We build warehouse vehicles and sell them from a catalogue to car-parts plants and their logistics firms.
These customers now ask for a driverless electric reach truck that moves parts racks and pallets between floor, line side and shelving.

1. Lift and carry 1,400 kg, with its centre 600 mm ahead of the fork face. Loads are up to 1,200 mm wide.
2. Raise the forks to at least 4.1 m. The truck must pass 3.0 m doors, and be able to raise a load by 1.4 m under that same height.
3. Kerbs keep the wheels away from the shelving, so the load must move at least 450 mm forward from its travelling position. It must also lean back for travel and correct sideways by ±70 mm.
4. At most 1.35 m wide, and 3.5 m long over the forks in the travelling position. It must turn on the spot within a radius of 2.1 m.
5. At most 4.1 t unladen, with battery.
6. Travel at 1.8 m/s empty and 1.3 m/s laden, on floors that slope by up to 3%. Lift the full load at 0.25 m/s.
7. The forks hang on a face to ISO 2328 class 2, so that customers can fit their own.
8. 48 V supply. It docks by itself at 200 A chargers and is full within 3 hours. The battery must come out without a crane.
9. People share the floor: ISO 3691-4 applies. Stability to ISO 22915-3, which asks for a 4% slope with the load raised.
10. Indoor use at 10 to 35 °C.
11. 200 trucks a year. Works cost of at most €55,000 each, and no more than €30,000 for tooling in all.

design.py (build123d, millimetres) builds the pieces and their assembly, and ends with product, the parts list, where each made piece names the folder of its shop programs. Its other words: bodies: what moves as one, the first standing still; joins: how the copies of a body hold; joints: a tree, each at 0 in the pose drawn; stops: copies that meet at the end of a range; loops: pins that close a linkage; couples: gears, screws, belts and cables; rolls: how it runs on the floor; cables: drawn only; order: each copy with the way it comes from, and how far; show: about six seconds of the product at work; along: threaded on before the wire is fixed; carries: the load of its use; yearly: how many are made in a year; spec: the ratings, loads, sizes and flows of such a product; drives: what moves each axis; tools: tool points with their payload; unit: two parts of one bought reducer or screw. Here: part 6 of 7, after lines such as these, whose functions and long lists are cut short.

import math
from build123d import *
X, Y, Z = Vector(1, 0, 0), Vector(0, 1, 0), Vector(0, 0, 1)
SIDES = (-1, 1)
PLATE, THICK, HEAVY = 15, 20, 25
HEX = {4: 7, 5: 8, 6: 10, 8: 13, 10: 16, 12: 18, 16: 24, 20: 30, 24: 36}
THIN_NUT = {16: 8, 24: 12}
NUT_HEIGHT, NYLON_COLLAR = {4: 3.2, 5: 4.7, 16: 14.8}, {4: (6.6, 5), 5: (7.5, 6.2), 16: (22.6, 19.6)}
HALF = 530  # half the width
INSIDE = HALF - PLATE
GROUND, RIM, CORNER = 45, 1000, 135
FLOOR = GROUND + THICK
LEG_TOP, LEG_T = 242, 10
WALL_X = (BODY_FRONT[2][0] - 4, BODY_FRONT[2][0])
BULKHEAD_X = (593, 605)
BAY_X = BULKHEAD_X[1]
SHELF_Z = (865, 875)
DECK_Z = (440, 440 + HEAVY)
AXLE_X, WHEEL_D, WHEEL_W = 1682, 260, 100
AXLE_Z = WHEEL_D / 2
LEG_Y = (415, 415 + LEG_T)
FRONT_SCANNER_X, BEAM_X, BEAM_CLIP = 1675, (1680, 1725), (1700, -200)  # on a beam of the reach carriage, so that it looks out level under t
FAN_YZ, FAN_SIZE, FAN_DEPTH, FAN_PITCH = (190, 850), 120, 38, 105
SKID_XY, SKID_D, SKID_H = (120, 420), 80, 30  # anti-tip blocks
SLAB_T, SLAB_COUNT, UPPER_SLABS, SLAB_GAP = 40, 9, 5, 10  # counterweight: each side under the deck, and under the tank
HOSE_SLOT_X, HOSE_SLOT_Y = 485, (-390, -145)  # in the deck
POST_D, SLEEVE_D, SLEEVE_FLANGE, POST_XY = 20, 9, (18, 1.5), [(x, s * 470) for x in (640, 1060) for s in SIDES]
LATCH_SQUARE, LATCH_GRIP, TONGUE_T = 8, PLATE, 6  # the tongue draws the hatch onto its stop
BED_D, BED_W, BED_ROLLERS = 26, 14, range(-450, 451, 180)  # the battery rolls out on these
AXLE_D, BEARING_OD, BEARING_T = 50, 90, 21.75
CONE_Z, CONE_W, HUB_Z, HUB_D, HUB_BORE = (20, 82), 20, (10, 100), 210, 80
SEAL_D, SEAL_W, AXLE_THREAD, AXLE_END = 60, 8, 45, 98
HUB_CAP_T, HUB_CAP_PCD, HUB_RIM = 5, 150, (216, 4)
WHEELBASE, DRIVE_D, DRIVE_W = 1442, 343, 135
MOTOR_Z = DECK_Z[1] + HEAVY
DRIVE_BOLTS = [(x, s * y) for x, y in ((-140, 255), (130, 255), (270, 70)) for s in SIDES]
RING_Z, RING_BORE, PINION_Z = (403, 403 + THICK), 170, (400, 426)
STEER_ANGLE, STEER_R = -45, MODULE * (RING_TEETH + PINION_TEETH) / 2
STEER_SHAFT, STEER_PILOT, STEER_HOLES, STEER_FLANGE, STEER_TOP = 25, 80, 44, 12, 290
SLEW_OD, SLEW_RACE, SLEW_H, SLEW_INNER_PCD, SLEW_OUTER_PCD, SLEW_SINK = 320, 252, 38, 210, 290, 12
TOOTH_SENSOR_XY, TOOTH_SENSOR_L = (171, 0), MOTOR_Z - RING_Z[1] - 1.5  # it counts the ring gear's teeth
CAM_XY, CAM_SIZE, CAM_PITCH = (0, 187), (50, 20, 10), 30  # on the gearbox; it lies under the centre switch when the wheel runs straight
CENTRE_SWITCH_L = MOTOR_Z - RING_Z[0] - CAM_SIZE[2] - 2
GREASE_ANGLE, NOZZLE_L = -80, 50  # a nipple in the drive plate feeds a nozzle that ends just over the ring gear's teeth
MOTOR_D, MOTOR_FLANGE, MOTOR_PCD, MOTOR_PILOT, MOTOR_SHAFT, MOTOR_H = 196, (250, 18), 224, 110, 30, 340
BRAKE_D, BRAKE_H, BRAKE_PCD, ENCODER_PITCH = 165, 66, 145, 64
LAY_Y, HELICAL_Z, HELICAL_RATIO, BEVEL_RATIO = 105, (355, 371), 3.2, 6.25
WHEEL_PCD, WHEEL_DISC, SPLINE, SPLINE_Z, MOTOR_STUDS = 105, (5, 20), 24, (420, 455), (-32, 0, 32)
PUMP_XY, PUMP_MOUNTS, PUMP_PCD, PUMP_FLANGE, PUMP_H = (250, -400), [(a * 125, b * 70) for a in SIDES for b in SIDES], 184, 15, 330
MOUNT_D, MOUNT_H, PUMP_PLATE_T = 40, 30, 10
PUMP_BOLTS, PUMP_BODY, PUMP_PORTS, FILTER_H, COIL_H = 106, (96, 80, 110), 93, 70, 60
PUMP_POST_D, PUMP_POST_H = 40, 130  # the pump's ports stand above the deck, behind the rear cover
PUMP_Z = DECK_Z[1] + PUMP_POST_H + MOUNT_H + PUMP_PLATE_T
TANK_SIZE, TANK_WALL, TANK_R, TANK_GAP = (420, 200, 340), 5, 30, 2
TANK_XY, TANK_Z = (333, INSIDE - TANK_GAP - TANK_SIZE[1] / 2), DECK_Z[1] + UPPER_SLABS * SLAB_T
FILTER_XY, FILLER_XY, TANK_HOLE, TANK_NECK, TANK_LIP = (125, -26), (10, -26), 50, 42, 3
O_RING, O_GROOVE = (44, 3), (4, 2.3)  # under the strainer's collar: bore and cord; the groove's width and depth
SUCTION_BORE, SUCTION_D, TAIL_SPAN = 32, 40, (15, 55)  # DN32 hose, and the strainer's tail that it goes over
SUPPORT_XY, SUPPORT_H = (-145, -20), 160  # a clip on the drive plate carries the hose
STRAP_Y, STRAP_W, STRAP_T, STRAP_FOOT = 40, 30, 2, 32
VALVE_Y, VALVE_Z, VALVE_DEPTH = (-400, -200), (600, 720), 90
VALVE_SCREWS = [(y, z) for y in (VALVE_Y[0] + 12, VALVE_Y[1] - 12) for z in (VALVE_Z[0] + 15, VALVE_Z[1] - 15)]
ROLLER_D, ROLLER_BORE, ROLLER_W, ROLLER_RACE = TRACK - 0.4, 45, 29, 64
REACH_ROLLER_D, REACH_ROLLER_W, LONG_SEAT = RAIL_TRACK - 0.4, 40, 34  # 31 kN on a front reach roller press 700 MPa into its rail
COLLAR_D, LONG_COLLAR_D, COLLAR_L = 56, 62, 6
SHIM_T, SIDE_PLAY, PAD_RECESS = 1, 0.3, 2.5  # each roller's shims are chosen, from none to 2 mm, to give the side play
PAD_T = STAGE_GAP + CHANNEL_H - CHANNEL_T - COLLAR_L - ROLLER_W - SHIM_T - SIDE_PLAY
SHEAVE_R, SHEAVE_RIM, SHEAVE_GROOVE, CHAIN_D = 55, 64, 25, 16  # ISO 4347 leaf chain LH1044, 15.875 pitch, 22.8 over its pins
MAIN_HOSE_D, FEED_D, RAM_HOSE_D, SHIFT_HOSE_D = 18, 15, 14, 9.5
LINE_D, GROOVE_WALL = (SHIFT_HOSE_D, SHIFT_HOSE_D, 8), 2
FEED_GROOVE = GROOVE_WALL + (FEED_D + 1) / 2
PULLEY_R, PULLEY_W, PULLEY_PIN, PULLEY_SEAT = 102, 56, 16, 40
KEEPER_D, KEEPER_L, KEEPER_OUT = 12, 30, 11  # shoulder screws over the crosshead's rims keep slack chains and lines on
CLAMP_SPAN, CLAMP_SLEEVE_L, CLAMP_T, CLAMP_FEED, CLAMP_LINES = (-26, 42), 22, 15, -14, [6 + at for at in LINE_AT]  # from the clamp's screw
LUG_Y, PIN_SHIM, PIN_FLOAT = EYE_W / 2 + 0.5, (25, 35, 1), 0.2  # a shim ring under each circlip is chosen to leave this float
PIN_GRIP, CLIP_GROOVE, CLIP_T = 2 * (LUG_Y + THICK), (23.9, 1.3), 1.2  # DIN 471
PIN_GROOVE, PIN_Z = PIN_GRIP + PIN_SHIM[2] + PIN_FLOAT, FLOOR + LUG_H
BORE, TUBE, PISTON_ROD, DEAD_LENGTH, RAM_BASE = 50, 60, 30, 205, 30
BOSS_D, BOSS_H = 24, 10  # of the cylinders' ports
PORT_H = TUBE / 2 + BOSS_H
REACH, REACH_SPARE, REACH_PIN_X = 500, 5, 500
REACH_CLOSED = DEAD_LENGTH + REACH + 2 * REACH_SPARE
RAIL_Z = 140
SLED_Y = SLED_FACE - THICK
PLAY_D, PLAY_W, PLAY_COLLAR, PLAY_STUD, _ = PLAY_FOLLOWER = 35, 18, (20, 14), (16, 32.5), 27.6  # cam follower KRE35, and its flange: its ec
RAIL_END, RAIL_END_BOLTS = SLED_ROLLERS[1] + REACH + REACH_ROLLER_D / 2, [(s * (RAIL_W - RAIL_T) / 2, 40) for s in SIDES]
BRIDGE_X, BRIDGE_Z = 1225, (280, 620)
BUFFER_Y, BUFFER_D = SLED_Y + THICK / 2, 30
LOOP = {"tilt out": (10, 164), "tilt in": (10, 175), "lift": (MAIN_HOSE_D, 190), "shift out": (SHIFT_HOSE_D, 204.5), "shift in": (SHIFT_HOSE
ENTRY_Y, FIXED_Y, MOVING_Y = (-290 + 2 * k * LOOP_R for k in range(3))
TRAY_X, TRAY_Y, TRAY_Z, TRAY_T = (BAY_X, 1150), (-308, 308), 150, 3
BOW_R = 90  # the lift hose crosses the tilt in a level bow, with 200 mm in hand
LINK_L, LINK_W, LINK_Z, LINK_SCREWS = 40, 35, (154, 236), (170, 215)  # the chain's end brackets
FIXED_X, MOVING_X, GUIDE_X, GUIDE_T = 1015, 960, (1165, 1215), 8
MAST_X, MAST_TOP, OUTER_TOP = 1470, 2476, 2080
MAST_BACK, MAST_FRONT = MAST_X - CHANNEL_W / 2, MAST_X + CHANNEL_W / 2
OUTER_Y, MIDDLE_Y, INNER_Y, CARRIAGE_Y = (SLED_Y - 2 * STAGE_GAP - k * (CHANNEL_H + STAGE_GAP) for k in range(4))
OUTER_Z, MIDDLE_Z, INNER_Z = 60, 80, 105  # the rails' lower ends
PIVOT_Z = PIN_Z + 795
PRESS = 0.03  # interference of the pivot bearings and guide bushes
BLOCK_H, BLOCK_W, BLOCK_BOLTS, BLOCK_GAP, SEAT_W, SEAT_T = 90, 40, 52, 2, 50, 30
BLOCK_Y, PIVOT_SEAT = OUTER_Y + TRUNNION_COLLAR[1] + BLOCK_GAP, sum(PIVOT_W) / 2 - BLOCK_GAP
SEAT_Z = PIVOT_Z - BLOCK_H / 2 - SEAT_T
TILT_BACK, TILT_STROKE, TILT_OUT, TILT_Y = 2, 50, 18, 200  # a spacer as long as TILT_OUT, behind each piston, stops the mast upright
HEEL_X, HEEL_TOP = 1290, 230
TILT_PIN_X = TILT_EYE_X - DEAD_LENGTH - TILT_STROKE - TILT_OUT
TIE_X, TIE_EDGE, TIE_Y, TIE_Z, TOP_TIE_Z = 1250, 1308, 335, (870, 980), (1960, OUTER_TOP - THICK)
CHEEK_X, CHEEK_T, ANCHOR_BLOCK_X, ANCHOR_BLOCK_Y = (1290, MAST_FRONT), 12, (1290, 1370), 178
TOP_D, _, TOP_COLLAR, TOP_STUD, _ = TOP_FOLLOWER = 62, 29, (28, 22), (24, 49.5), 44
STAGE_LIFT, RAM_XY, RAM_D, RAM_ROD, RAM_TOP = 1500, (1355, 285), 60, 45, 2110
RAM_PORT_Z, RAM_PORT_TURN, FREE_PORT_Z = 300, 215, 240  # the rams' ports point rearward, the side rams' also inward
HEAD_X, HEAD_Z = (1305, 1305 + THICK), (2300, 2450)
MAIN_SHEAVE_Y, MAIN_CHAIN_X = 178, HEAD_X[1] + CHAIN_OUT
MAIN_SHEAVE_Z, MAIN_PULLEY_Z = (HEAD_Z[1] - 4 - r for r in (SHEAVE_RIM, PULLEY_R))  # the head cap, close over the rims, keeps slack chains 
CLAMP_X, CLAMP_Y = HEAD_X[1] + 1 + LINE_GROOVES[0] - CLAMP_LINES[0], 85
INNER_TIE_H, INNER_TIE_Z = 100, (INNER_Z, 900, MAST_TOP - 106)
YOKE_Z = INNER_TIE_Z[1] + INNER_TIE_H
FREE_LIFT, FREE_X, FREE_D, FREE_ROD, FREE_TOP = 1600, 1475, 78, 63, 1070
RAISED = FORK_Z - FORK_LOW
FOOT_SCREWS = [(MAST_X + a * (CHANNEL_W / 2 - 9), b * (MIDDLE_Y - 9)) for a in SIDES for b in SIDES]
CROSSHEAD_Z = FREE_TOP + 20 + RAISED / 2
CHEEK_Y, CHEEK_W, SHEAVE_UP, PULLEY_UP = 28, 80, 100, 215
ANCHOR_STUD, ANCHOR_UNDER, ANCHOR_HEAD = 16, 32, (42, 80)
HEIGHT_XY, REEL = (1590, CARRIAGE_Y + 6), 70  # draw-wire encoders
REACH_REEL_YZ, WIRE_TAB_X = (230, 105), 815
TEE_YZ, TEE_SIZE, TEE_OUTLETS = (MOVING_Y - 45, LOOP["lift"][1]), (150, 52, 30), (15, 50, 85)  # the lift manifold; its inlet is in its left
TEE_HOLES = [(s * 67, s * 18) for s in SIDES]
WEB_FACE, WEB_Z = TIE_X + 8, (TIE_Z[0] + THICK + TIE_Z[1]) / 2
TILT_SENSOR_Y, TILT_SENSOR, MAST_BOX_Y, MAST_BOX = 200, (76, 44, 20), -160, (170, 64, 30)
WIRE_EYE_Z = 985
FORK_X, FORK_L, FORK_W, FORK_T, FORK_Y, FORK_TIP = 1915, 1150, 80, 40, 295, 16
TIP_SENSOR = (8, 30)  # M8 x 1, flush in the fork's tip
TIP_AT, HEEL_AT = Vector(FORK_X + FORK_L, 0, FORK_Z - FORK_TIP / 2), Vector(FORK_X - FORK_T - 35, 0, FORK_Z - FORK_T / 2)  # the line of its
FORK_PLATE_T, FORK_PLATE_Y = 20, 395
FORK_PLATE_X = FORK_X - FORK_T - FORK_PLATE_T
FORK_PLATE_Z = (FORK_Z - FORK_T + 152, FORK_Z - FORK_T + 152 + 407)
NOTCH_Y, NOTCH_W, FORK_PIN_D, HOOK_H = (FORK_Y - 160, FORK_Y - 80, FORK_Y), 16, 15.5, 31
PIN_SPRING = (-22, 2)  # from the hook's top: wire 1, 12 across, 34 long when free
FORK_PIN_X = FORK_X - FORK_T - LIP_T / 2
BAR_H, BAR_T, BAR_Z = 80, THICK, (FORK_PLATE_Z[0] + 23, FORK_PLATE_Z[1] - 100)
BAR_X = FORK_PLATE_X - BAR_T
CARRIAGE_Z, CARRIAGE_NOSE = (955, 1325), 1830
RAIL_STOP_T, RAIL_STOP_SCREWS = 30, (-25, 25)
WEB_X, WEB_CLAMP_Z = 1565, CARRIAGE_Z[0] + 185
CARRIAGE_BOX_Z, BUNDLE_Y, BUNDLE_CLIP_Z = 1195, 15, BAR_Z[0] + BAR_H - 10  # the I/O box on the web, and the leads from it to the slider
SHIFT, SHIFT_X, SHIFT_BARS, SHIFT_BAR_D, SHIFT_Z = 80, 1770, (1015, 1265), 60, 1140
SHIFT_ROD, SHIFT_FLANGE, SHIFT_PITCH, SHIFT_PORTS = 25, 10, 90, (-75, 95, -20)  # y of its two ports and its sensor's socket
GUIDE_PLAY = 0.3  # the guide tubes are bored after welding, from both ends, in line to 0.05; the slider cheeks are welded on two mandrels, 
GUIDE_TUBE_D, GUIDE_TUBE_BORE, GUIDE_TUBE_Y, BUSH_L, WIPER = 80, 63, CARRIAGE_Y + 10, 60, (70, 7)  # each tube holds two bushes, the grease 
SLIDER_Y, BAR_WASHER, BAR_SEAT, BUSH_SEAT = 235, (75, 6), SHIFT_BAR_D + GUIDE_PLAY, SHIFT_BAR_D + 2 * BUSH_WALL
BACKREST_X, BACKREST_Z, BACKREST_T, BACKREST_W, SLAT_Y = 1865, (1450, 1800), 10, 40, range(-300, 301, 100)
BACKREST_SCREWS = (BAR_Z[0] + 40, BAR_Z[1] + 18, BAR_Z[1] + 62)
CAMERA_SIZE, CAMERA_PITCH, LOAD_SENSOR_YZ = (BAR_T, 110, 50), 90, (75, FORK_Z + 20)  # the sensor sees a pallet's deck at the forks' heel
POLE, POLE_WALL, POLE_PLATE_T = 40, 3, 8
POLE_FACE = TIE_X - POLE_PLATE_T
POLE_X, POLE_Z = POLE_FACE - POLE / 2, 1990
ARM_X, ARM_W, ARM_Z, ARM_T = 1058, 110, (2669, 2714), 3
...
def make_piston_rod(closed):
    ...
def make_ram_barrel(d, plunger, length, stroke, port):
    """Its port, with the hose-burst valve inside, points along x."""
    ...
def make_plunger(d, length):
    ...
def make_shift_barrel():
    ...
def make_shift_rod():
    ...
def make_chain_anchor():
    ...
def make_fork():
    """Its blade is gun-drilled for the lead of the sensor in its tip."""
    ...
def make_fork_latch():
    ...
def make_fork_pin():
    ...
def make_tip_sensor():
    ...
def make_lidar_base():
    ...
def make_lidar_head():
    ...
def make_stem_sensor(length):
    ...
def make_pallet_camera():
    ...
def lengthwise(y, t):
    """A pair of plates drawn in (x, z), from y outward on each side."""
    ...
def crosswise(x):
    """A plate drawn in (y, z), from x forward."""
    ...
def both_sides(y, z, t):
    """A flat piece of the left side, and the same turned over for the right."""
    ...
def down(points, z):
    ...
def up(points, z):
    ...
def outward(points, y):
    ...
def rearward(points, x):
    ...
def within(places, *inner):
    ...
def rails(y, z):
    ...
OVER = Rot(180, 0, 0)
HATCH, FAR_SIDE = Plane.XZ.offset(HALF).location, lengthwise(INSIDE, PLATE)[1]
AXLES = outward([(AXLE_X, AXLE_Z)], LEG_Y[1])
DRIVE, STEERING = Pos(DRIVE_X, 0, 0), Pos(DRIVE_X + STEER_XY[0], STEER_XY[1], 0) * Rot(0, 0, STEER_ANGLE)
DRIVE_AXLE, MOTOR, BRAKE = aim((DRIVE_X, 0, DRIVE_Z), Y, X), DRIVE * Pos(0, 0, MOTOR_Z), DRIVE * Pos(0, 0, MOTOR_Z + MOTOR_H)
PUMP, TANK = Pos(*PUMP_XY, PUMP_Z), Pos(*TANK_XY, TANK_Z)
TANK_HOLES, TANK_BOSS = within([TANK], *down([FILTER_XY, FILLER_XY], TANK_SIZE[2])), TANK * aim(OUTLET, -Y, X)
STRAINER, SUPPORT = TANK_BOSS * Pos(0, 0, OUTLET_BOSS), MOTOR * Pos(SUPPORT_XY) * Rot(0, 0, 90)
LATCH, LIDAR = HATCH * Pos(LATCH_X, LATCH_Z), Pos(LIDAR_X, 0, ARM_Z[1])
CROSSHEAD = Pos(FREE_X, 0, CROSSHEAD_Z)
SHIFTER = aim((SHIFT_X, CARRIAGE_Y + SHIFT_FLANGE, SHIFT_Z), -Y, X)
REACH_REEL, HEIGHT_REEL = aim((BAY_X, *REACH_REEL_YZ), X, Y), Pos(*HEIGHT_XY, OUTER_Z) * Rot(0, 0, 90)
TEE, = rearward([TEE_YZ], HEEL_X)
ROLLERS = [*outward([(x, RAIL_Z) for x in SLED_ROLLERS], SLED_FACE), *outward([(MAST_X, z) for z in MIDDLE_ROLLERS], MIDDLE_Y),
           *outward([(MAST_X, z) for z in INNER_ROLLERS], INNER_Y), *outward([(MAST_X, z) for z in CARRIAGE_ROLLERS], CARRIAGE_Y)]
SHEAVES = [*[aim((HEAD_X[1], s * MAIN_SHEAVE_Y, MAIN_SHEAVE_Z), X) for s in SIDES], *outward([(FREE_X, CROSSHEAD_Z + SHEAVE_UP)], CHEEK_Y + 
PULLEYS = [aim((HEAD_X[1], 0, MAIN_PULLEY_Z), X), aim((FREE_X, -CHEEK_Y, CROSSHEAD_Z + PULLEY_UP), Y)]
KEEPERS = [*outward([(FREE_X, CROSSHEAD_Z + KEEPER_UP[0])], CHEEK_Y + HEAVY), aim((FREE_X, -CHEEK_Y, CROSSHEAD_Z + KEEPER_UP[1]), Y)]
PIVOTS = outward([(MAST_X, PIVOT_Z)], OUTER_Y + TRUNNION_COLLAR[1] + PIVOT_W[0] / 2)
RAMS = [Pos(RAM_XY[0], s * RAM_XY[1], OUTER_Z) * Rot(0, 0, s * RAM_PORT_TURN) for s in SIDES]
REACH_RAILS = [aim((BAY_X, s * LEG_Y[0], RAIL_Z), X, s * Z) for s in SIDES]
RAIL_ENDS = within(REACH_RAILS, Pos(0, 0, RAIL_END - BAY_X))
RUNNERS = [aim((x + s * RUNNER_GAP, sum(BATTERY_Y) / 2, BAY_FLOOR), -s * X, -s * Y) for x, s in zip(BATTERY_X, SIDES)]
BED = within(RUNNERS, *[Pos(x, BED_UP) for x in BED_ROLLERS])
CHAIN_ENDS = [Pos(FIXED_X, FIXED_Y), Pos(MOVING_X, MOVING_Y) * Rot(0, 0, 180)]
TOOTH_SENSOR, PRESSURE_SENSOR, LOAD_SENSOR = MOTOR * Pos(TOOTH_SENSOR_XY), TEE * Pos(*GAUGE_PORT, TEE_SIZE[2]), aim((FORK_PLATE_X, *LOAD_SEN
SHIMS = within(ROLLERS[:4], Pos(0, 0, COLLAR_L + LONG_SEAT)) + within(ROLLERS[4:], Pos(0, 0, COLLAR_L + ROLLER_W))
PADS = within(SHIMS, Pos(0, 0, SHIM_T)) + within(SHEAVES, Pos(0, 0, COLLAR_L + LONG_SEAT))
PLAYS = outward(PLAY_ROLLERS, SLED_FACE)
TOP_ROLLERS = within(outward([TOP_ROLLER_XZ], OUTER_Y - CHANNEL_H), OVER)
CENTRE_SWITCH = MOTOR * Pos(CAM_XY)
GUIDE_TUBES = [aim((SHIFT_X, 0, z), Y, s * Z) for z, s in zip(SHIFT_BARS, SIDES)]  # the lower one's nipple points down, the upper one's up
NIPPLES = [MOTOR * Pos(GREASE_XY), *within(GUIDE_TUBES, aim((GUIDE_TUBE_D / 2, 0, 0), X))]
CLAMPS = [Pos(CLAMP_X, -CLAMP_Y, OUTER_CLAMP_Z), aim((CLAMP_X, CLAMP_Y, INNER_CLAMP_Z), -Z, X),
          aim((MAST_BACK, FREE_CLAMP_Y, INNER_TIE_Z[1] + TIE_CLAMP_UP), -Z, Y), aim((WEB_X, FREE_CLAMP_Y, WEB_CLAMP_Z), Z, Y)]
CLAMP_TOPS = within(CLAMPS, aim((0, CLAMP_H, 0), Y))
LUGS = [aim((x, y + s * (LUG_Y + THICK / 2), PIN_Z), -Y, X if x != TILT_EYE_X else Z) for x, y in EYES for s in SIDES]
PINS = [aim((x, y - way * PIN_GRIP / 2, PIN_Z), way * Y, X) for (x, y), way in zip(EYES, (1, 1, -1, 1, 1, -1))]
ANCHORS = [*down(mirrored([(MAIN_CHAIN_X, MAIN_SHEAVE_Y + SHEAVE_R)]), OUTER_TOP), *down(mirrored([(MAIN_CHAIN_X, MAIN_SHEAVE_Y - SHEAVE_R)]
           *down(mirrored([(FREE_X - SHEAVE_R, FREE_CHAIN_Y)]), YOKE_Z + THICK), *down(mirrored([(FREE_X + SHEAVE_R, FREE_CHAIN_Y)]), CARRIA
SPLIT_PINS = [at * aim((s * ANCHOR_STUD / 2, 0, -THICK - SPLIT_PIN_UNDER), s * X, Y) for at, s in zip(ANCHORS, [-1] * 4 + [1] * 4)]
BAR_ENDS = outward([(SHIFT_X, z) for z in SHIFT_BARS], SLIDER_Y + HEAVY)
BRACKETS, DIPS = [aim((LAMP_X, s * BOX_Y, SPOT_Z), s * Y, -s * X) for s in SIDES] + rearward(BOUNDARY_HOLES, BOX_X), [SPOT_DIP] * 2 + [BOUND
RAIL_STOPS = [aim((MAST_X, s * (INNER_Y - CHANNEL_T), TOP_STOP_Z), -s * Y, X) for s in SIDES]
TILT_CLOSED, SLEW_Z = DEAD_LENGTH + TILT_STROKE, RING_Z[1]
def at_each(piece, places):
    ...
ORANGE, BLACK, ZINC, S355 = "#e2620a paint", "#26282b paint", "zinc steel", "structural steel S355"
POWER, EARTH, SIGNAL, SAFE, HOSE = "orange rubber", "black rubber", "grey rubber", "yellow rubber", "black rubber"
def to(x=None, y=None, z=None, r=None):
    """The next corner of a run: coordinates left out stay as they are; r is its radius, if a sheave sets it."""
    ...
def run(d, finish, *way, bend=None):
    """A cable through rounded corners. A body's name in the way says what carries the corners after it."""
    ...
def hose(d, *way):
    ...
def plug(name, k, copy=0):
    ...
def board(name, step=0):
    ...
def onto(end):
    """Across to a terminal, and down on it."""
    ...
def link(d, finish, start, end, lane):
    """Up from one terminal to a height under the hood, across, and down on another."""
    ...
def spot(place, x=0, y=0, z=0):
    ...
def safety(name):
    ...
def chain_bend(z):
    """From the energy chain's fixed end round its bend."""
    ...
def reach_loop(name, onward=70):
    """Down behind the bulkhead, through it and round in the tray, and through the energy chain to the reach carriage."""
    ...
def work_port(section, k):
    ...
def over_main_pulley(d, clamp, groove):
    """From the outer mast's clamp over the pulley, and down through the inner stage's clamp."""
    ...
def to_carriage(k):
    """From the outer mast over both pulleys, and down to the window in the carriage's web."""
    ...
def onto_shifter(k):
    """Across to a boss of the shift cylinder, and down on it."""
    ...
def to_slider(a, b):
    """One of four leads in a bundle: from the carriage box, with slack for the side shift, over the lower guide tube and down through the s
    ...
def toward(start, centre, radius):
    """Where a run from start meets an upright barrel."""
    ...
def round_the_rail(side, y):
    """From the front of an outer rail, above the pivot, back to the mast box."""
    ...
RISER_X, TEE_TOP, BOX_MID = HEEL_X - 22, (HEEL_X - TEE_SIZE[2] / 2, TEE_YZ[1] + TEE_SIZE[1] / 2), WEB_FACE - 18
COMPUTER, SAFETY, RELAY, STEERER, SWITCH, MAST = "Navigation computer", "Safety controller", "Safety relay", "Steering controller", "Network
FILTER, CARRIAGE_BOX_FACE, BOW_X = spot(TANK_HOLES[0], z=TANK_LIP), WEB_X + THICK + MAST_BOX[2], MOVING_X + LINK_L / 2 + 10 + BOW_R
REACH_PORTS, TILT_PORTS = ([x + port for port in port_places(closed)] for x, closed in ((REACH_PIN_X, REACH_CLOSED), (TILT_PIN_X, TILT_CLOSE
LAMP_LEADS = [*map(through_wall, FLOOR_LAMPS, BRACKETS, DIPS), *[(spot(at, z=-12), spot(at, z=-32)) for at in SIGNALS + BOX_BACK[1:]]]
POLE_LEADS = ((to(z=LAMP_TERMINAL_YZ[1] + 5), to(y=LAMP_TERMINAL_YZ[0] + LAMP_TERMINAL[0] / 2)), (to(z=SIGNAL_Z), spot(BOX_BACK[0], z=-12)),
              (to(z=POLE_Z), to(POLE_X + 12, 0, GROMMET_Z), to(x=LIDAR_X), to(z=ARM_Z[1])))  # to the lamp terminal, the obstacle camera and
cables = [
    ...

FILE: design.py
    run(4, SIGNAL, (DUCT_FANS[1][0], SINK_Y[1] + FAN_SIZE / 2, DUCT_FAN_Z), to(y=FRONT_STOP_YZ[0] - 5), to(z=976), *onto(board("duct"))),
    run(4, SIGNAL, (DUCT_FANS[0][0], SINK_Y[0] + FAN_SIZE / 2, DUCT_FAN_Z), to(y=SINK_Y[1] - FAN_SIZE / 2)),
    *[run(4, SIGNAL, spot(place, z=-18), spot(place, z=-70), *onto(board("lamps"))) for place in MARKER_AT],
    # Mast cable and the mast's own wiring
    run(LOOP["cable"][0], SIGNAL, plug(MAST, 0), to(z=1050), to(BULKHEAD_X[0] - CLIP_OUT, BULKHEAD_CLIP[0]), to(z=580), to(547, -200, 500), to(z=440), *reach_loop("cable"), to(1190, MOVING_Y + 75),
        "outer mast", to(x=RISER_X), to(z=700), to(BOX_MID, MAST_BOX_Y + 30, 780), to(z=WEB_Z - MAST_BOX[1] / 2)),
    link(5, SIGNAL, board("mast"), plug(MAST, 1), 975), link(5, SAFE, safety("mast"), plug(MAST, 2), 1040), link(6, "blue rubber", plug(SWITCH, 2), plug(MAST, 3), 975),
    *[run(6, SIGNAL, "outer mast", (BOX_MID, MAST_BOX_Y + y, WEB_Z + MAST_BOX[1] / 2), to(z=1040), to(1312, -250 + y, 1100), to(z=1780), to(POLE_FACE - CLIP_OUT, y, 1850), *onward)
      for (y, _), onward in zip(POLE_CLIPS, POLE_LEADS)],
    *[run(5, SIGNAL, "outer mast", *way, to(z=POLE_Z - 15), *onto((POLE_FACE - LAMP_TERMINAL[2] / 2, LAMP_TERMINAL_YZ[0] + 9 * (3 - k), LAMP_TERMINAL_YZ[1] + LAMP_TERMINAL[1] / 2))) for k, way in enumerate(LAMP_LEADS)],
    run(5, SIGNAL, "outer mast", (WEB_FACE - 15, TILT_SENSOR_Y - TILT_SENSOR[0] / 2 + 16, WEB_Z), to(y=MAST_BOX_Y + MAST_BOX[0] / 2 - 16)),
    run(5, SAFE, "outer mast", spot(HEIGHT_REEL, REEL / 2, 25, 45), to(y=OUTER_Y - 20), to(x=MAST_FRONT + 8, z=300), to(z=1000), *round_the_rail(1, 40)),
    run(6, SAFE, "reach carriage", (BEAM_CLIP[0], -45.6, FLOOR + CLIP_OUT), to(y=-270), to(BEAM_X[0], -BUFFER_Y, FLOOR + 60), to(MAST_FRONT + 8, z=FLOOR + 110), to(z=PIVOT_Z - 60), to(x=MAST_FRONT + 50, z=PIVOT_Z + 40),
        "outer mast", *round_the_rail(-1, -45)),  # the front scanner's lead crosses the tilt in a bow at the pivot
    run(5, SAFE, "outer mast", spot(PRESSURE_SENSOR, 11, 0, 45), to(y=-30), to(RISER_X, -80, 240), to(z=660), to(BOX_MID, MAST_BOX_Y - 30, 720), to(z=WEB_Z - MAST_BOX[1] / 2)),
    run(LINE_D[2], SIGNAL, "outer mast", (BOX_MID, MAST_BOX_Y + 60, WEB_Z - MAST_BOX[1] / 2), to(z=830), to(1290, -60, 780), to(z=560), to(CLAMP_X + CLAMP_LINES[2], LINE_D[2] / 2 - CLAMP_Y), *to_carriage(2),
        to(x=CARRIAGE_BOX_FACE + 35), to(z=CARRIAGE_BOX_Z), to(x=CARRIAGE_BOX_FACE)),
    run(5, SIGNAL, "fork carriage", (CARRIAGE_BOX_FACE, SHIFT_PORTS[2], SHIFT_Z + PORT_H + 30), *onto_shifter(2)),
    run(4, SIGNAL, *to_slider(-1, -1), to(z=BAR_Z[0] - 30), to(x=BAR_X)), run(4, SIGNAL, *to_slider(-1, 1), to(z=BAR_Z[0] - 75), to(None, *LOAD_SENSOR_YZ), spot(LOAD_SENSOR, z=-12)),
    *[run(4, SAFE, *to_slider(1, s), to(z=BAR_Z[0] - 70), to(HEEL_AT.X, s * FORK_Y), tuple(HEEL_AT + s * FORK_Y * Y), tuple(TIP_AT + s * FORK_Y * Y - (TIP_SENSOR[1] - 2) * X)) for s in SIDES],
    # Hoses: suction (DN32, falling from the tank to the pump, 0.7 m/s), pressure and return
    run(SUCTION_D, HOSE, spot(STRAINER, z=TAIL_SPAN[1]), spot(STRAINER, z=TAIL_SPAN[1] + 65), spot(SUPPORT, 80, 0, SUPPORT_H), spot(SUPPORT, -75, 0, SUPPORT_H),
        to(PUMP_XY[0], PUMP_XY[1] + 110, PUMP_Z - PUMP_PORTS), to(y=PUMP_XY[1] + PUMP_BODY[1] / 2)),
    hose(MAIN_HOSE_D, spot(PUMP, PUMP_BODY[0] / 2, 0, -PUMP_PORTS), to(x=385), to(425, -340, VALVE_Z[0] + 70), to(x=BULKHEAD_X[0] - VALVE_DEPTH)),
    hose(MAIN_HOSE_D, (515, VALVE_Y[1], VALVE_Z[0] + 80), to(y=240), to(z=FILTER[2] + 32), toward((515, 240), FILTER[:2], 38)),
    # Reach and tilt: steel pipes run beside the reach cylinder, and under it from one tilt cylinder to the other
    run(10, HOSE, *work_port("reach", 0), to(z=300), to(REACH_PORTS[0], -130, PIN_Z), to(y=-PORT_H)),
    run(10, HOSE, *work_port("reach", 1), to(z=400), to(540, -200, 340), to(y=-80, z=200), to(z=PIN_Z + 20), to(x=BAY_X + 20)),
    run(10, ZINC, (BAY_X + 20, -80, PIN_Z + 20), to(x=BAY_X + 50), to(BAY_X + 150, -TUBE / 2 - 6, PIN_Z), to(x=REACH_PORTS[1] - 130), to(REACH_PORTS[1] - 60, -80), to(x=REACH_PORTS[1]), to(y=-PORT_H)),
    *[run(LOOP[name][0], HOSE, *work_port("tilt", k), to(x=HOSE_SLOT_X + 11 * k, z=400), *reach_loop(name), to(x=1225, r=60), to(y=TILT_Y + 96 - 16 * k, r=60), to(TILT_PORTS[k], z=PIN_Z), to(y=TILT_Y + PORT_H))
      for k, name in enumerate(("tilt out", "tilt in"))],
    *[run(10, ZINC, "reach carriage", (x, TILT_Y - PORT_H, PIN_Z), to(y=138), to(y=95, z=GROUND + 15), to(y=-95), to(y=-138, z=PIN_Z), to(y=PORT_H - TILT_Y)) for x in TILT_PORTS],
    # The energy chain, 770 long, is drawn as its two side bands
    *[run(5, "black plastic", (FIXED_X - LINK_L / 2, FIXED_Y, z), *chain_bend(z), to(x=MOVING_X - LINK_L / 2)) for z in (LINK_Z[0] + 2, LINK_Z[1] - 3)],
    # Lift and side shift
    hose(MAIN_HOSE_D, *work_port("lift", 0), *reach_loop("lift", LINK_L / 2), to(x=BOW_X, r=BOW_R), to(y=MOVING_Y + 2 * BOW_R, r=BOW_R),
        "outer mast", to(x=TEE_TOP[0], r=BOW_R), to(y=TEE_YZ[0] + TEE_SIZE[0] / 2)),
    *[hose(RAM_HOSE_D, "outer mast", (TEE_TOP[0], y, TEE_TOP[1]), to(z=TEE_TOP[1] + 20), to(spot(ram, 75)[0], z=RAM_PORT_Z), spot(ram, 75, 0, RAM_PORT_Z - OUTER_Z), spot(ram, RAM_D / 2 + BOSS_H, 0, RAM_PORT_Z - OUTER_Z))
      for y, ram in zip(TEE_OUTLETS[::2], RAMS)],
    hose(FEED_D, "outer mast", (TEE_TOP[0], TEE_OUTLETS[1], TEE_TOP[1]), to(z=380, r=70), *over_main_pulley(FEED_D, CLAMP_FEED, FEED_GROOVE), to(z=FREE_PORT_Z + 100, r=70), to(y=0, z=FREE_PORT_Z, r=70), to(x=FREE_X - FREE_D / 2 - BOSS_H)),
    *[hose(SHIFT_HOSE_D, *work_port("shift", k), *reach_loop(name), to(1190, MOVING_Y + 45 + 14 * k), "outer mast", to(x=RISER_X), to(z=420), to(x, z=TIE_Z[0] - CLIP_OUT), to(y=y - 30), *to_carriage(k),
          to(x=WEB_X + 65 + 30 * k), *onto_shifter(k)) for k, (name, (x, y)) in enumerate(zip(("shift out", "shift in"), HOSE_CLIPS))],
    # Leaf chains LH1044, 22.8 wide, drawn round
    *[run(CHAIN_D, "blackened steel", "outer mast", spot(ANCHORS[k], z=ANCHOR_HEAD[1]), "middle stage", to(z=MAIN_SHEAVE_Z + SHEAVE_R, r=SHEAVE_R), to(y=s * (MAIN_SHEAVE_Y - SHEAVE_R), r=SHEAVE_R),
          "inner stage", spot(ANCHORS[k + 2], z=ANCHOR_HEAD[1])) for k, s in enumerate(SIDES)],
    *[run(CHAIN_D, "blackened steel", "inner stage", spot(ANCHORS[k + 4], z=ANCHOR_HEAD[1]), "crosshead", to(z=CROSSHEAD_Z + SHEAVE_UP + SHEAVE_R, r=SHEAVE_R), to(x=FREE_X + SHEAVE_R, r=SHEAVE_R),
          "fork carriage", spot(ANCHORS[k + 6], z=ANCHOR_HEAD[1])) for k in (0, 1)],
    # Measuring wires, which their encoders reel in
    run(1, "stainless steel", spot(REACH_REEL, z=REEL + 8), "reach carriage", to(x=WIRE_TAB_X - 12)),
    run(1, "stainless steel", "outer mast", spot(HEIGHT_REEL, z=REEL + 8), "fork carriage", to(z=WIRE_EYE_Z - 5)),
]


if __name__ == "__main__":
    assembly = Compound(children=[
        Pos(0, 0, GROUND) * make_rear_floor(),  # Rear floor-1
        make_rear_shell(),  # Rear shell-1
        crosswise(BULKHEAD_X[0]) * make_bulkhead(),  # Bulkhead-1
        Pos(0, 0, DECK_Z[0]) * make_deck(),  # Deck-1
        lengthwise(INSIDE, PLATE)[0] * make_hatch_side(),  # Hatch side-1
        FAR_SIDE * make_plain_side(),  # Plain side-1
        Pos(0, 0, LEG_TOP) * make_bay_floor(),  # Bay floor-1
        crosswise(WALL_X[0]) * make_front_wall(),  # Front wall-1
        Pos(0, 0, SHELF_Z[0]) * make_shelf(),  # Shelf-1
        *at_each(make_leg_plate(), lengthwise(LEG_Y[0], LEG_T)),  # Leg plate
        *at_each(make_leg_top(), both_sides(LEG_Y[1], LEG_TOP - LEG_T, LEG_T)),  # Leg top
        *at_each(make_leg_sole(), both_sides(LEG_Y[1], GROUND, LEG_T)),  # Leg sole
        *at_each(make_fender(), [aim((AXLE_X, s * (HALF + LEG_Y[1]) / 2, AXLE_Z), -Y, X) for s in SIDES]),  # Fender
        REACH_RAILS[0] * make_reach_rail(),  # Reach rail-1
        REACH_RAILS[1] * make_left_reach_rail(),  # Left reach rail-1
        *at_each(make_rail_end(), RAIL_ENDS),  # Rail end
        *at_each(make_bolt(10, 35), within(RAIL_ENDS, *down(RAIL_END_BOLTS, THICK))),  # Rail end bolt
        Pos(0, 0, TRAY_Z) * make_hose_tray(),  # Hose tray-1
        Plane.XZ.offset(-FIXED_Y - LINK_W / 2 - GUIDE_T).location * make_chain_post(),  # Chain post-1
        Pos(0, 0, SHELF_Z[0] - DUCT_H) * make_air_duct(),  # Air duct-1
        *at_each(make_runner(), RUNNERS),  # Runner
        *at_each(make_bed_stud(), BED),  # Bed stud
        *at_each(sleeve(14.06, BED_D, BED_W), within(BED, Pos(0, 0, 1))),  # Bed roller
        *at_each(make_hood_post(), down(POST_XY, SHELF_Z[1])),  # Hood post
        Plane.XZ.offset(INSIDE - TONGUE_T).location * make_hatch_stop(),  # Hatch stop-1
        *at_each(make_lug(), LUGS),  # Lug
        *at_each(make_slab(), [at for k in range(SLAB_COUNT) for at in both_sides(0, FLOOR + k * SLAB_T, SLAB_T)]),  # Counterweight
        *at_each(make_upper_slab(), [Pos(0, 0, DECK_Z[1] + k * SLAB_T) for k in range(UPPER_SLABS)]),  # Upper counterweight
        *at_each(make_anti_tip_block(), up(mirrored([SKID_XY]), GROUND)),  # Anti-tip block
        *at_each(make_cap_screw(12, 30), up(mirrored([SKID_XY]), GROUND - SKID_H + 15)),  # Anti-tip screw

        *at_each(make_rail_stop(), RAIL_STOPS),  # Rail stop
        *at_each(make_cap_screw(10, 40), within(RAIL_STOPS, *[Pos(x, 0, RAIL_STOP_T) for x in RAIL_STOP_SCREWS])),  # Rail stop screw
        *at_each(make_buffer(), [aim((BAY_X, s * BUFFER_Y, RAIL_Z), X) for s in SIDES]),  # Buffer
        *at_each(make_stub_axle(), AXLES),  # Stub axle
        *at_each(make_wheel_hub(), AXLES),  # Wheel hub
        *at_each(make_load_tyre(), within(AXLES, Pos(0, 0, HUB_Z[0]))),  # Load tyre
        *at_each(make_bearing_cup(), cups := within(AXLES, Pos(0, 0, CONE_Z[0] + BEARING_T) * OVER, Pos(0, 0, CONE_Z[1] - BEARING_T))),  # Bearing cup
        *at_each(make_bearing_cone(), cups),  # Bearing cone
        *at_each(sleeve(AXLE_D + 0.05, SEAL_D, CONE_Z[1] - CONE_Z[0] - 2 * CONE_W), within(AXLES, Pos(0, 0, CONE_Z[0] + CONE_W))),  # Cone spacer
        *at_each(sleeve(SEAL_D, BEARING_OD, SEAL_W), within(AXLES, Pos(0, 0, HUB_Z[0] + 1))),  # Hub seal
        *at_each(make_axle_nut(), within(AXLES, Pos(0, 0, CONE_Z[1]))),  # Axle nut
        *at_each(make_hub_cap(), within(AXLES, Pos(0, 0, HUB_Z[1]))),  # Hub cap
        *at_each(make_button_screw(6, 16), within(AXLES, *down(ring(HUB_CAP_PCD, 4, 45), HUB_Z[1] + HUB_CAP_T))),  # Hub cap screw

        DRIVE * Pos(0, 0, DECK_Z[1]) * make_drive_plate(),  # Drive plate-1
        *at_each(make_bolt(16, 45), within([DRIVE], *down(DRIVE_BOLTS, MOTOR_Z))),  # Drive plate bolt
        DRIVE * make_gearbox_case(),  # Gearbox case-1
        DRIVE * make_gearbox_input(),  # Gearbox input-1
        DRIVE * Pos(0, LAY_Y, 0) * make_gearbox_layshaft(),  # Gearbox layshaft-1
        DRIVE_AXLE * make_gearbox_output(),  # Gearbox output-1
        DRIVE_AXLE * make_drive_wheel(),  # Drive wheel-1
        DRIVE_AXLE * Pos(0, 0, -DRIVE_W / 2) * tyre(280, DRIVE_D, DRIVE_W, 14),  # Drive tyre-1
        *at_each(make_bolt(12, 30), within([DRIVE_AXLE], *up(ring(WHEEL_PCD, 5), WHEEL_DISC[0]))),  # Wheel bolt
        DRIVE * Pos(0, 0, RING_Z[0]) * Rot(0, 0, STEER_ANGLE) * make_ring_gear(),  # Ring gear-1
        DRIVE * Pos(0, 0, SLEW_Z) * make_slewing_inner(),  # Slewing inner ring-1
        DRIVE * Pos(0, 0, SLEW_Z) * make_slewing_outer(),  # Slewing outer ring-1
        *at_each(make_cap_screw(10, 60), within([DRIVE], *down(ring(SLEW_INNER_PCD, 8, 22.5), SLEW_Z + SLEW_H - SLEW_SINK))),  # Ring gear screw
        *at_each(make_cap_screw(10, 40), within([MOTOR], *down(ring(SLEW_OUTER_PCD, 8, 22.5), 0))),  # Slewing screw
        MOTOR * make_traction_stator(),  # Traction stator-1
        MOTOR * make_traction_rotor(),  # Traction rotor-1
        *at_each(make_cap_screw(12, 40), within([MOTOR], *down(ring(MOTOR_PCD, 4), MOTOR_FLANGE[1]))),  # Motor screw
        BRAKE * make_brake_body(),  # Brake body-1
        BRAKE * make_brake_disc(),  # Brake disc-1
        *at_each(make_cap_screw(8, 80), within([BRAKE], *down(ring(BRAKE_PCD, 3, 90), BRAKE_H))),  # Brake screw
        BRAKE * Pos(0, 0, BRAKE_H) * make_motor_encoder(),  # Motor encoder-1
        *at_each(make_cap_screw(4, 12), within([BRAKE], *down(ring(ENCODER_PITCH, 2), BRAKE_H + UNIT_FOOT))),  # Encoder screw
        STEERING * Pos(0, 0, MOTOR_Z) * make_steering_motor(),  # Steering motor-1
        STEERING * Pos(0, 0, MOTOR_Z) * make_steering_rotor(),  # Steering rotor-1
        STEERING * Pos(0, 0, MOTOR_Z) * make_steering_shaft(),  # Steering shaft-1
        STEERING * Pos(0, 0, PINION_Z[0]) * make_pinion(),  # Pinion-1
        STEERING * Pos(0, 0, PINION_Z[0] + 2) * make_shaft_key(),  # Pinion key-1
        *at_each(make_cap_screw(8, 30), within([MOTOR], *down(STEER_SCREWS, STEER_FLANGE))),  # Steering screw
        TOOTH_SENSOR * make_stem_sensor(TOOTH_SENSOR_L),  # Tooth sensor-1
        CENTRE_SWITCH * make_stem_sensor(CENTRE_SWITCH_L),  # Centre switch-1
        DRIVE * Pos(*CAM_XY, RING_Z[0]) * make_centre_cam(),  # Centre cam-1
        *at_each(make_sunk_screw(6, 20), within([DRIVE], *down(CAM_SCREWS, RING_Z[0] + CAM_SIZE[2]))),  # Cam screw
        DRIVE * Pos(*GREASE_XY, RING_Z[1] + 2) * sleeve(3, 6, NOZZLE_L),  # Grease nozzle-1
        *at_each(make_grease_nipple_nipple(), NIPPLES),  # Grease nipple

        *at_each(make_pump_post(), posts := down(moved(PUMP_MOUNTS, PUMP_XY), DECK_Z[1])),  # Pump post
        *at_each(make_rubber_mount(), within(posts, Pos(0, 0, PUMP_POST_H))),  # Pump mount
        PUMP * Pos(0, 0, -PUMP_PLATE_T) * make_pump_plate(),  # Pump plate-1
        *at_each(make_cap_screw(8, 20), within([PUMP], *down(PUMP_MOUNTS, 0))),  # Pump mount screw
        PUMP * make_pump_motor(),  # Pump motor-1
        *at_each(make_cap_screw(8, 25), within([PUMP], *down(ring(PUMP_PCD, 4, 45), PUMP_FLANGE))),  # Pump motor screw
        PUMP * make_gear_pump(),  # Gear pump-1
        *at_each(make_cap_screw(10, 30), within([PUMP], *up(ring(PUMP_BOLTS, 2, 90), -14))),  # Pump screw
        TANK * Pos(0, -TANK_SIZE[1] / 2 - TANK_GAP, 0) * make_tank_chock(),  # Tank chock-1
        TANK * make_tank(),  # Tank-1
        TANK * Pos(0, STRAP_Y, 0) * make_tank_strap(),  # Tank strap-1
        TANK * Pos(0, STRAP_Y, 0) * make_strap_liner(),  # Strap liner-1
        *at_each(make_cap_screw(8, 16), down(STRAP_HOLES, TANK_Z + STRAP_T)),  # Strap screw
        *at_each(grommet(TANK_NECK, TANK_HOLE, TANK_WALL, 62, TANK_LIP), TANK_HOLES),  # Tank bush
        TANK * Pos(*FILTER_XY, TANK_SIZE[2] + TANK_LIP) * make_return_filter(),  # Return filter-1
        TANK * Pos(*FILLER_XY, TANK_SIZE[2] + TANK_LIP) * make_filler_cap(),  # Filler cap-1
        TANK_BOSS * make_tank_boss(),  # Tank boss-1
        STRAINER * make_suction_strainer(),  # Suction strainer-1
        STRAINER * Pos(0, 0, O_GROOVE[1] / 2) * make_o_ring(),  # Strainer seal-1
        STRAINER * Pos(0, 0, TAIL_SPAN[0]) * sleeve(SUCTION_BORE, SUCTION_D, TAIL_SPAN[1] - TAIL_SPAN[0]),  # Suction hose end-1
        STRAINER * Pos(0, 0, sum(TAIL_SPAN) / 2) * make_hose_clip(),  # Hose clip-1
        SUPPORT * make_cable_clip(SUCTION_D, SUPPORT_H, 10, 20),  # Hose support-1
        Pos(BULKHEAD_X[0], 0, 0) * make_valve_block(),  # Valve block-1
        *at_each(make_cap_screw(8, 100), rearward(VALVE_SCREWS, BULKHEAD_X[0] - VALVE_DEPTH)),  # Valve screw

        *at_each(make_reach_side(), lengthwise(SLED_Y, THICK)),  # Reach side
        Pos(0, 0, GROUND) * make_reach_floor(),  # Reach floor-1
        crosswise(BRIDGE_X) * make_reach_bridge(),  # Reach bridge-1
        Pos(0, 0, GROUND) * make_scanner_beam(),  # Scanner beam-1
        Plane.XZ.offset(LINK_W / 2 - MOVING_Y).location * make_hose_guide(),  # Hose guide-1
        *at_each(make_chain_end(), CHAIN_ENDS),  # Chain end
        *at_each(make_button_screw(5, 16), within(CHAIN_ENDS, *[aim((0, LINK_W / 2 + GUIDE_T, z), Y) for z in LINK_SCREWS])),  # Chain end screw
        crosswise(WIRE_TAB_X) * make_wire_tab(),  # Wire tab-1
        *at_each(make_block_seat(), seats := down(mirrored([(MAST_X, BLOCK_Y + BLOCK_W / 2)]), SEAT_Z)),  # Block seat
        *at_each(make_pivot_block(), [aim((MAST_X, s * (BLOCK_Y + BLOCK_W), PIVOT_Z), -s * Y, s * X) for s in SIDES]),  # Pivot block
        *at_each(make_pivot_bush(), PIVOTS),  # Pivot bush
        *at_each(make_pivot_ball(), PIVOTS),  # Pivot ball
        *at_each(make_bolt(16, 110), within(seats, *down(ring(2 * BLOCK_BOLTS, 2), SEAT_T + BLOCK_H))),  # Block bolt
        *at_each(make_journal(), ROLLERS[4:]),  # Journal
        *at_each(make_long_journal(), ROLLERS[:4] + SHEAVES),  # Long journal
        *at_each(make_inner_ring(LONG_SEAT), within(ROLLERS[:4], Pos(0, 0, COLLAR_L))),  # Reach roller ring
        *at_each(make_reach_roller(), within(ROLLERS[:4], Pos(0, 0, COLLAR_L))),  # Reach roller
        *at_each(make_inner_ring(ROLLER_W), within(ROLLERS[4:], Pos(0, 0, COLLAR_L))),  # Roller ring
        *at_each(make_roller(), within(ROLLERS[4:], Pos(0, 0, COLLAR_L))),  # Roller
        *at_each(make_inner_ring(LONG_SEAT), within(SHEAVES, Pos(0, 0, COLLAR_L))),  # Sheave ring
        *at_each(make_sheave(), within(SHEAVES, Pos(0, 0, COLLAR_L))),  # Sheave
        *at_each(make_pad_shim(), SHIMS),  # Pad shim
        *at_each(make_side_pad(), PADS),  # Side pad
        *at_each(make_sunk_screw(8, 20), within(PADS, Pos(0, 0, PAD_T - PAD_RECESS))),  # Pad screw
        *at_each(make_follower_stud(PLAY_FOLLOWER), PLAYS),  # Play stud
        *at_each(make_follower_roller(PLAY_FOLLOWER), PLAYS),  # Play roller
        *at_each(make_nut(16, HEX[16], THIN_NUT[16]), within(PLAYS, Pos(0, 0, -THICK) * OVER)),  # Play nut
        Pos(REACH_PIN_X, 0, PIN_Z) * make_barrel(REACH_CLOSED, [-1]),  # Reach barrel-1
        Pos(REACH_PIN_X + REACH_SPARE, 0, PIN_Z) * make_piston_rod(REACH_CLOSED),  # Reach rod-1
        *at_each(make_barrel(TILT_CLOSED, SIDES, TILT_OUT), down(mirrored([(TILT_PIN_X, TILT_Y)]), PIN_Z)),  # Tilt barrel
        *at_each(make_piston_rod(TILT_CLOSED), down(mirrored([(TILT_PIN_X + TILT_OUT, TILT_Y)]), PIN_Z)),  # Tilt rod
        *at_each(make_pin(), PINS),  # Pin
        *at_each(sleeve(*PIN_SHIM), within(PINS, Pos(0, 0, PIN_GRIP))),  # Pin shim
        *at_each(make_circlip(), [*within(PINS, Pos(0, 0, PIN_GROOVE + 0.05)), STEERING * Pos(0, 0, PINION_Z[0] - CLIP_T - 0.05)]),  # Circlip

        *at_each(make_outer_rail(), rails(OUTER_Y, OUTER_Z)),  # Outer rail
        Pos(0, 0, OUTER_Z) * OVER * make_outer_foot(),  # Outer foot-1
        crosswise(HEEL_X) * make_heel_plate(),  # Heel plate-1
        *at_each(make_mast_tie(), [Pos(0, 0, z) for z in TIE_Z]),  # Mast tie
        crosswise(WEB_FACE) * make_tie_web(),  # Tie web-1
        *at_each(make_top_tie(), [Pos(0, 0, z) for z in TOP_TIE_Z]),  # Top tie
        *at_each(make_tie_cheek(), lengthwise(OUTER_Y, CHEEK_T)),  # Tie cheek
        *at_each(make_anchor_block(), lengthwise(ANCHOR_BLOCK_Y, THICK)),  # Anchor block
        *at_each(make_top_roller_seat(), TOP_ROLLERS),  # Top roller seat
        *at_each(make_follower_stud(TOP_FOLLOWER), TOP_ROLLERS),  # Top roller stud
        *at_each(make_follower_roller(TOP_FOLLOWER), TOP_ROLLERS),  # Top roller
        *at_each(make_nut(24, HEX[24], THIN_NUT[24]), within(TOP_ROLLERS, Pos(0, 0, -HEAVY) * OVER)),  # Top roller nut
        *at_each(make_trunnion(), outward([(MAST_X, PIVOT_Z)], OUTER_Y)),  # Trunnion
        *at_each(make_ram_barrel(RAM_D, RAM_ROD, RAM_TOP - OUTER_Z, STAGE_LIFT, RAM_PORT_Z - OUTER_Z), RAMS),  # Lift barrel
        *at_each(make_plunger(RAM_ROD, HEAD_Z[1] - OUTER_Z), RAMS),  # Lift plunger
        *at_each(make_sunk_screw(12, 40), [*up(mirrored([RAM_XY]), OUTER_Z - THICK), *down(mirrored([RAM_XY]), HEAD_Z[1] + THICK), *up([(FREE_X, 0)], INNER_Z - THICK), CROSSHEAD * Pos(0, 0, HEAVY)]),  # Ram screw
        *at_each(make_middle_rail(), rails(MIDDLE_Y, MIDDLE_Z)),  # Middle rail
        Pos(0, 0, MIDDLE_Z) * OVER * make_middle_foot(),  # Middle foot-1
        *at_each(make_sunk_screw(8, 30), up(FOOT_SCREWS, MIDDLE_Z - PLATE)),  # Foot screw
        crosswise(HEAD_X[0]) * make_head_plate(),  # Head plate-1
        *at_each(make_head_gusset(), lengthwise(MIDDLE_Y - 10, 10)),  # Head gusset
        Pos(0, 0, HEAD_Z[1]) * make_head_cap(),  # Head cap-1
        *at_each(make_inner_rail(), rails(INNER_Y, INNER_Z)),  # Inner rail
        Pos(0, 0, INNER_Z) * OVER * make_inner_foot(),  # Inner foot-1
        *at_each(make_inner_tie(), [Pos(MAST_BACK - PLATE, 0, z) for z in INNER_TIE_Z]),  # Inner tie
        Pos(0, 0, YOKE_Z) * make_ram_yoke(),  # Ram yoke-1
        aim((FREE_X, 0, INNER_Z), Z, -X) * make_ram_barrel(FREE_D, FREE_ROD, FREE_TOP - INNER_Z, FREE_LIFT / 2, FREE_PORT_Z - INNER_Z),  # Free-lift barrel-1
        Pos(FREE_X, 0, INNER_Z + RAISED / 2) * make_plunger(FREE_ROD, CROSSHEAD_Z - INNER_Z - RAISED / 2),  # Free-lift plunger-1
        CROSSHEAD * make_crosshead_base(),  # Crosshead base-1
        CROSSHEAD * lengthwise(CHEEK_Y, HEAVY)[0] * make_crosshead_post(),  # Crosshead post-1
        CROSSHEAD * lengthwise(CHEEK_Y, HEAVY)[1] * make_crosshead_cheek(),  # Crosshead cheek-1
        PULLEYS[0] * Pos(0, 0, 1) * make_hose_pulley(),  # Hose pulley-1
        PULLEYS[1] * Pos(0, 0, 1) * make_crosshead_pulley(),  # Crosshead pulley-1
        *at_each(make_shoulder_screw(PULLEY_PIN, PULLEY_SEAT), PULLEYS),  # Pulley screw
        *at_each(make_shoulder_screw(KEEPER_D, KEEPER_L), KEEPERS),  # Keeper screw
        lengthwise(CLAMP_Y, GUIDE_T)[0] * make_outer_clamp_bracket(),  # Outer clamp bracket-1
        lengthwise(CLAMP_Y, GUIDE_T)[1] * make_inner_clamp_bracket(),  # Inner clamp bracket-1
        *at_each(make_hose_clamp(), CLAMPS),  # Hose clamp
        *at_each(flanged_bush(6.4, SLEEVE_D, CLAMP_SLEEVE_L, CLAMP_T, SLEEVE_FLANGE[1]), CLAMP_TOPS),  # Clamp sleeve
        *at_each(make_cap_screw(6, 30), within(CLAMP_TOPS, Pos(0, 0, SLEEVE_FLANGE[1]))),  # Clamp screw
        *at_each(make_chain_anchor(), ANCHORS),  # Chain anchor
        *at_each(make_nut(16, HEX[16], THIN_NUT[16]), ANCHORS),  # Anchor top nut
        *at_each(make_nut(16, HEX[16], NUT_HEIGHT[16]), within(ANCHORS, Pos(0, 0, -THICK) * OVER)),  # Anchor nut
        *at_each(make_nut(16, HEX[16], THIN_NUT[16]), within(ANCHORS, Pos(0, 0, -THICK - NUT_HEIGHT[16]) * OVER)),  # Anchor lock nut
        *at_each(make_split_pin_opened_pin(), SPLIT_PINS),  # Split pin
        TEE * make_lift_tee(),  # Lift manifold-1
        *at_each(make_cap_screw(6, 40), within([TEE], *down(TEE_HOLES, TEE_SIZE[2]))),  # Manifold screw
        PRESSURE_SENSOR * make_pressure_sensor(),  # Pressure sensor-1

        *at_each(make_carriage_side(), lengthwise(CARRIAGE_Y - HEAVY, HEAVY)),  # Carriage side
        crosswise(WEB_X) * make_carriage_web(),  # Carriage web-1
        Pos(0, 0, CARRIAGE_Z[0]) * make_anchor_plate(),  # Anchor plate-1
        *at_each(make_guide_tube(), GUIDE_TUBES),  # Guide tube
        *at_each(sleeve(SHIFT_BAR_D, *WIPER), wipers := outward([(SHIFT_X, z) for z in SHIFT_BARS], GUIDE_TUBE_Y - WIPER[1])),  # Guide wiper
        *at_each(sleeve(SHIFT_BAR_D + GUIDE_PLAY, BUSH_SEAT + PRESS, BUSH_L), within(wipers, OVER)),  # Guide bush
        SHIFTER * make_shift_barrel(),  # Shift barrel-1
        SHIFTER * make_shift_rod(),  # Shift rod-1
        *at_each(make_cap_screw(8, 25), within([SHIFTER], *up(SHIFT_SCREWS, 0))),  # Shift screw
        aim((SHIFT_X, -SLIDER_Y - HEAVY, SHIFT_Z), -Y) * make_nylon_nut(16),  # Shift nut-1
        crosswise(FORK_PLATE_X) * make_fork_plate(),  # Fork plate-1
        crosswise(FORK_PLATE_X) * make_left_fork_plate(),  # Left fork plate-1
        Pos(BAR_X + BAR_T / 2, 0, BAR_Z[0]) * make_lower_fork_bar(),  # Lower fork bar-1
        Pos(BAR_X + BAR_T / 2, 0, BAR_Z[1]) * make_upper_fork_bar(),  # Upper fork bar-1
        *at_each(make_slider_cheek(), lengthwise(SLIDER_Y, HEAVY)),  # Slider cheek
        *at_each(make_guide_bar(), within(BAR_ENDS[:2], OVER)),  # Guide bar
        *at_each(make_bar_washer(), BAR_ENDS),  # Bar washer
        *at_each(make_sunk_screw(8, 20), within(BAR_ENDS, Pos(0, 0, BAR_WASHER[1]))),  # Bar screw
        *at_each(make_fork(), [Pos(0, s * FORK_Y, 0) for s in SIDES]),  # Fork
        *at_each(make_fork_pin(), latches := down(mirrored([(FORK_PIN_X, FORK_Y)]), FORK_PLATE_Z[1] + HOOK_H)),  # Fork pin
        *at_each(make_fork_latch(), latches),  # Fork latch
        *at_each(sleeve(10, 12, PIN_SPRING[1] - PIN_SPRING[0]), within(latches, Pos(0, 0, PIN_SPRING[0]))),  # Fork spring
        *at_each(make_tip_sensor(), [aim(TIP_AT + s * FORK_Y * Y, -X) for s in SIDES]),  # Tip sensor
        *at_each(make_backrest_post(), lengthwise(FORK_PLATE_Y, BACKREST_T)),  # Backrest post
        *at_each(make_backrest_rail(), [Pos(BACKREST_X - 3, 0, z) for z in (BACKREST_Z[0], BACKREST_Z[1] - BACKREST_T - 10)]),  # Backrest rail
        *at_each(make_backrest_slat(), [Pos(BACKREST_X + 20, y, BACKREST_Z[0] + BACKREST_T) for y in SLAT_Y]),  # Backrest slat
        *at_each(make_bolt(10, 25), outward([(BAR_X + BAR_T / 2, z) for z in BACKREST_SCREWS], FORK_PLATE_Y + BACKREST_T)),  # Backrest bolt
        Pos(BAR_X + BAR_T / 2, 0, BAR_Z[0]) * make_pallet_camera(),  # Pallet camera-1
        *at_each(make_cap_screw(6, 60), up(ring(CAMERA_PITCH, 2, 90, (BAR_X + BAR_T / 2, 0)), BAR_Z[0] - CAMERA_SIZE[2])),  # Camera screw
        crosswise(FORK_PLATE_X - GUIDE_T) * make_sensor_tab(),  # Sensor tab-1
        LOAD_SENSOR * make_stem_sensor(12),  # Load sensor-1

        crosswise(POLE_FACE) * make_pole_plate(),  # Pole plate-1
        Pos(POLE_X, 0, POLE_Z) * make_pole(),  # Pole-1
        aim((POLE_X - POLE / 2, 0, GROMMET_Z), -X) * grommet(8, GROMMET_D, POLE_WALL, 24, 2),  # Grommet-1
        LIDAR * make_lidar_arm(),  # Lidar arm-1
        Pos(BOX_X, 0, 0) * make_lamp_box(),  # Lamp box-1
        Pos(BOX_X + 2 * BOX_T, 0, BOX_Z[1]) * Rot(0, -math.degrees(LID_SLOPE), 0) * make_lamp_box_lid(),  # Lamp box lid-1
        *at_each(make_cap_screw(8, 20), rearward(POLE_SCREWS, POLE_FACE)),  # Pole screw
        LIDAR * make_lidar_base(),  # Lidar base-1
        LIDAR * Pos(0, 0, LIDAR_BASE) * make_lidar_head(),  # Lidar head-1
        *at_each(make_cap_screw(5, 12), within([LIDAR], *up(LIDAR_HOLES, -ARM_T))),  # Lidar screw
        *at_each(make_spot_bracket(), BRACKETS[:2]),  # Spot bracket
        *at_each(make_boundary_bracket(), BRACKETS[2:]),  # Boundary bracket
        *at_each(make_button_screw(5, 10), within(BRACKETS, *down(BRACKET_SCREWS, BOX_T))),  # Bracket screw
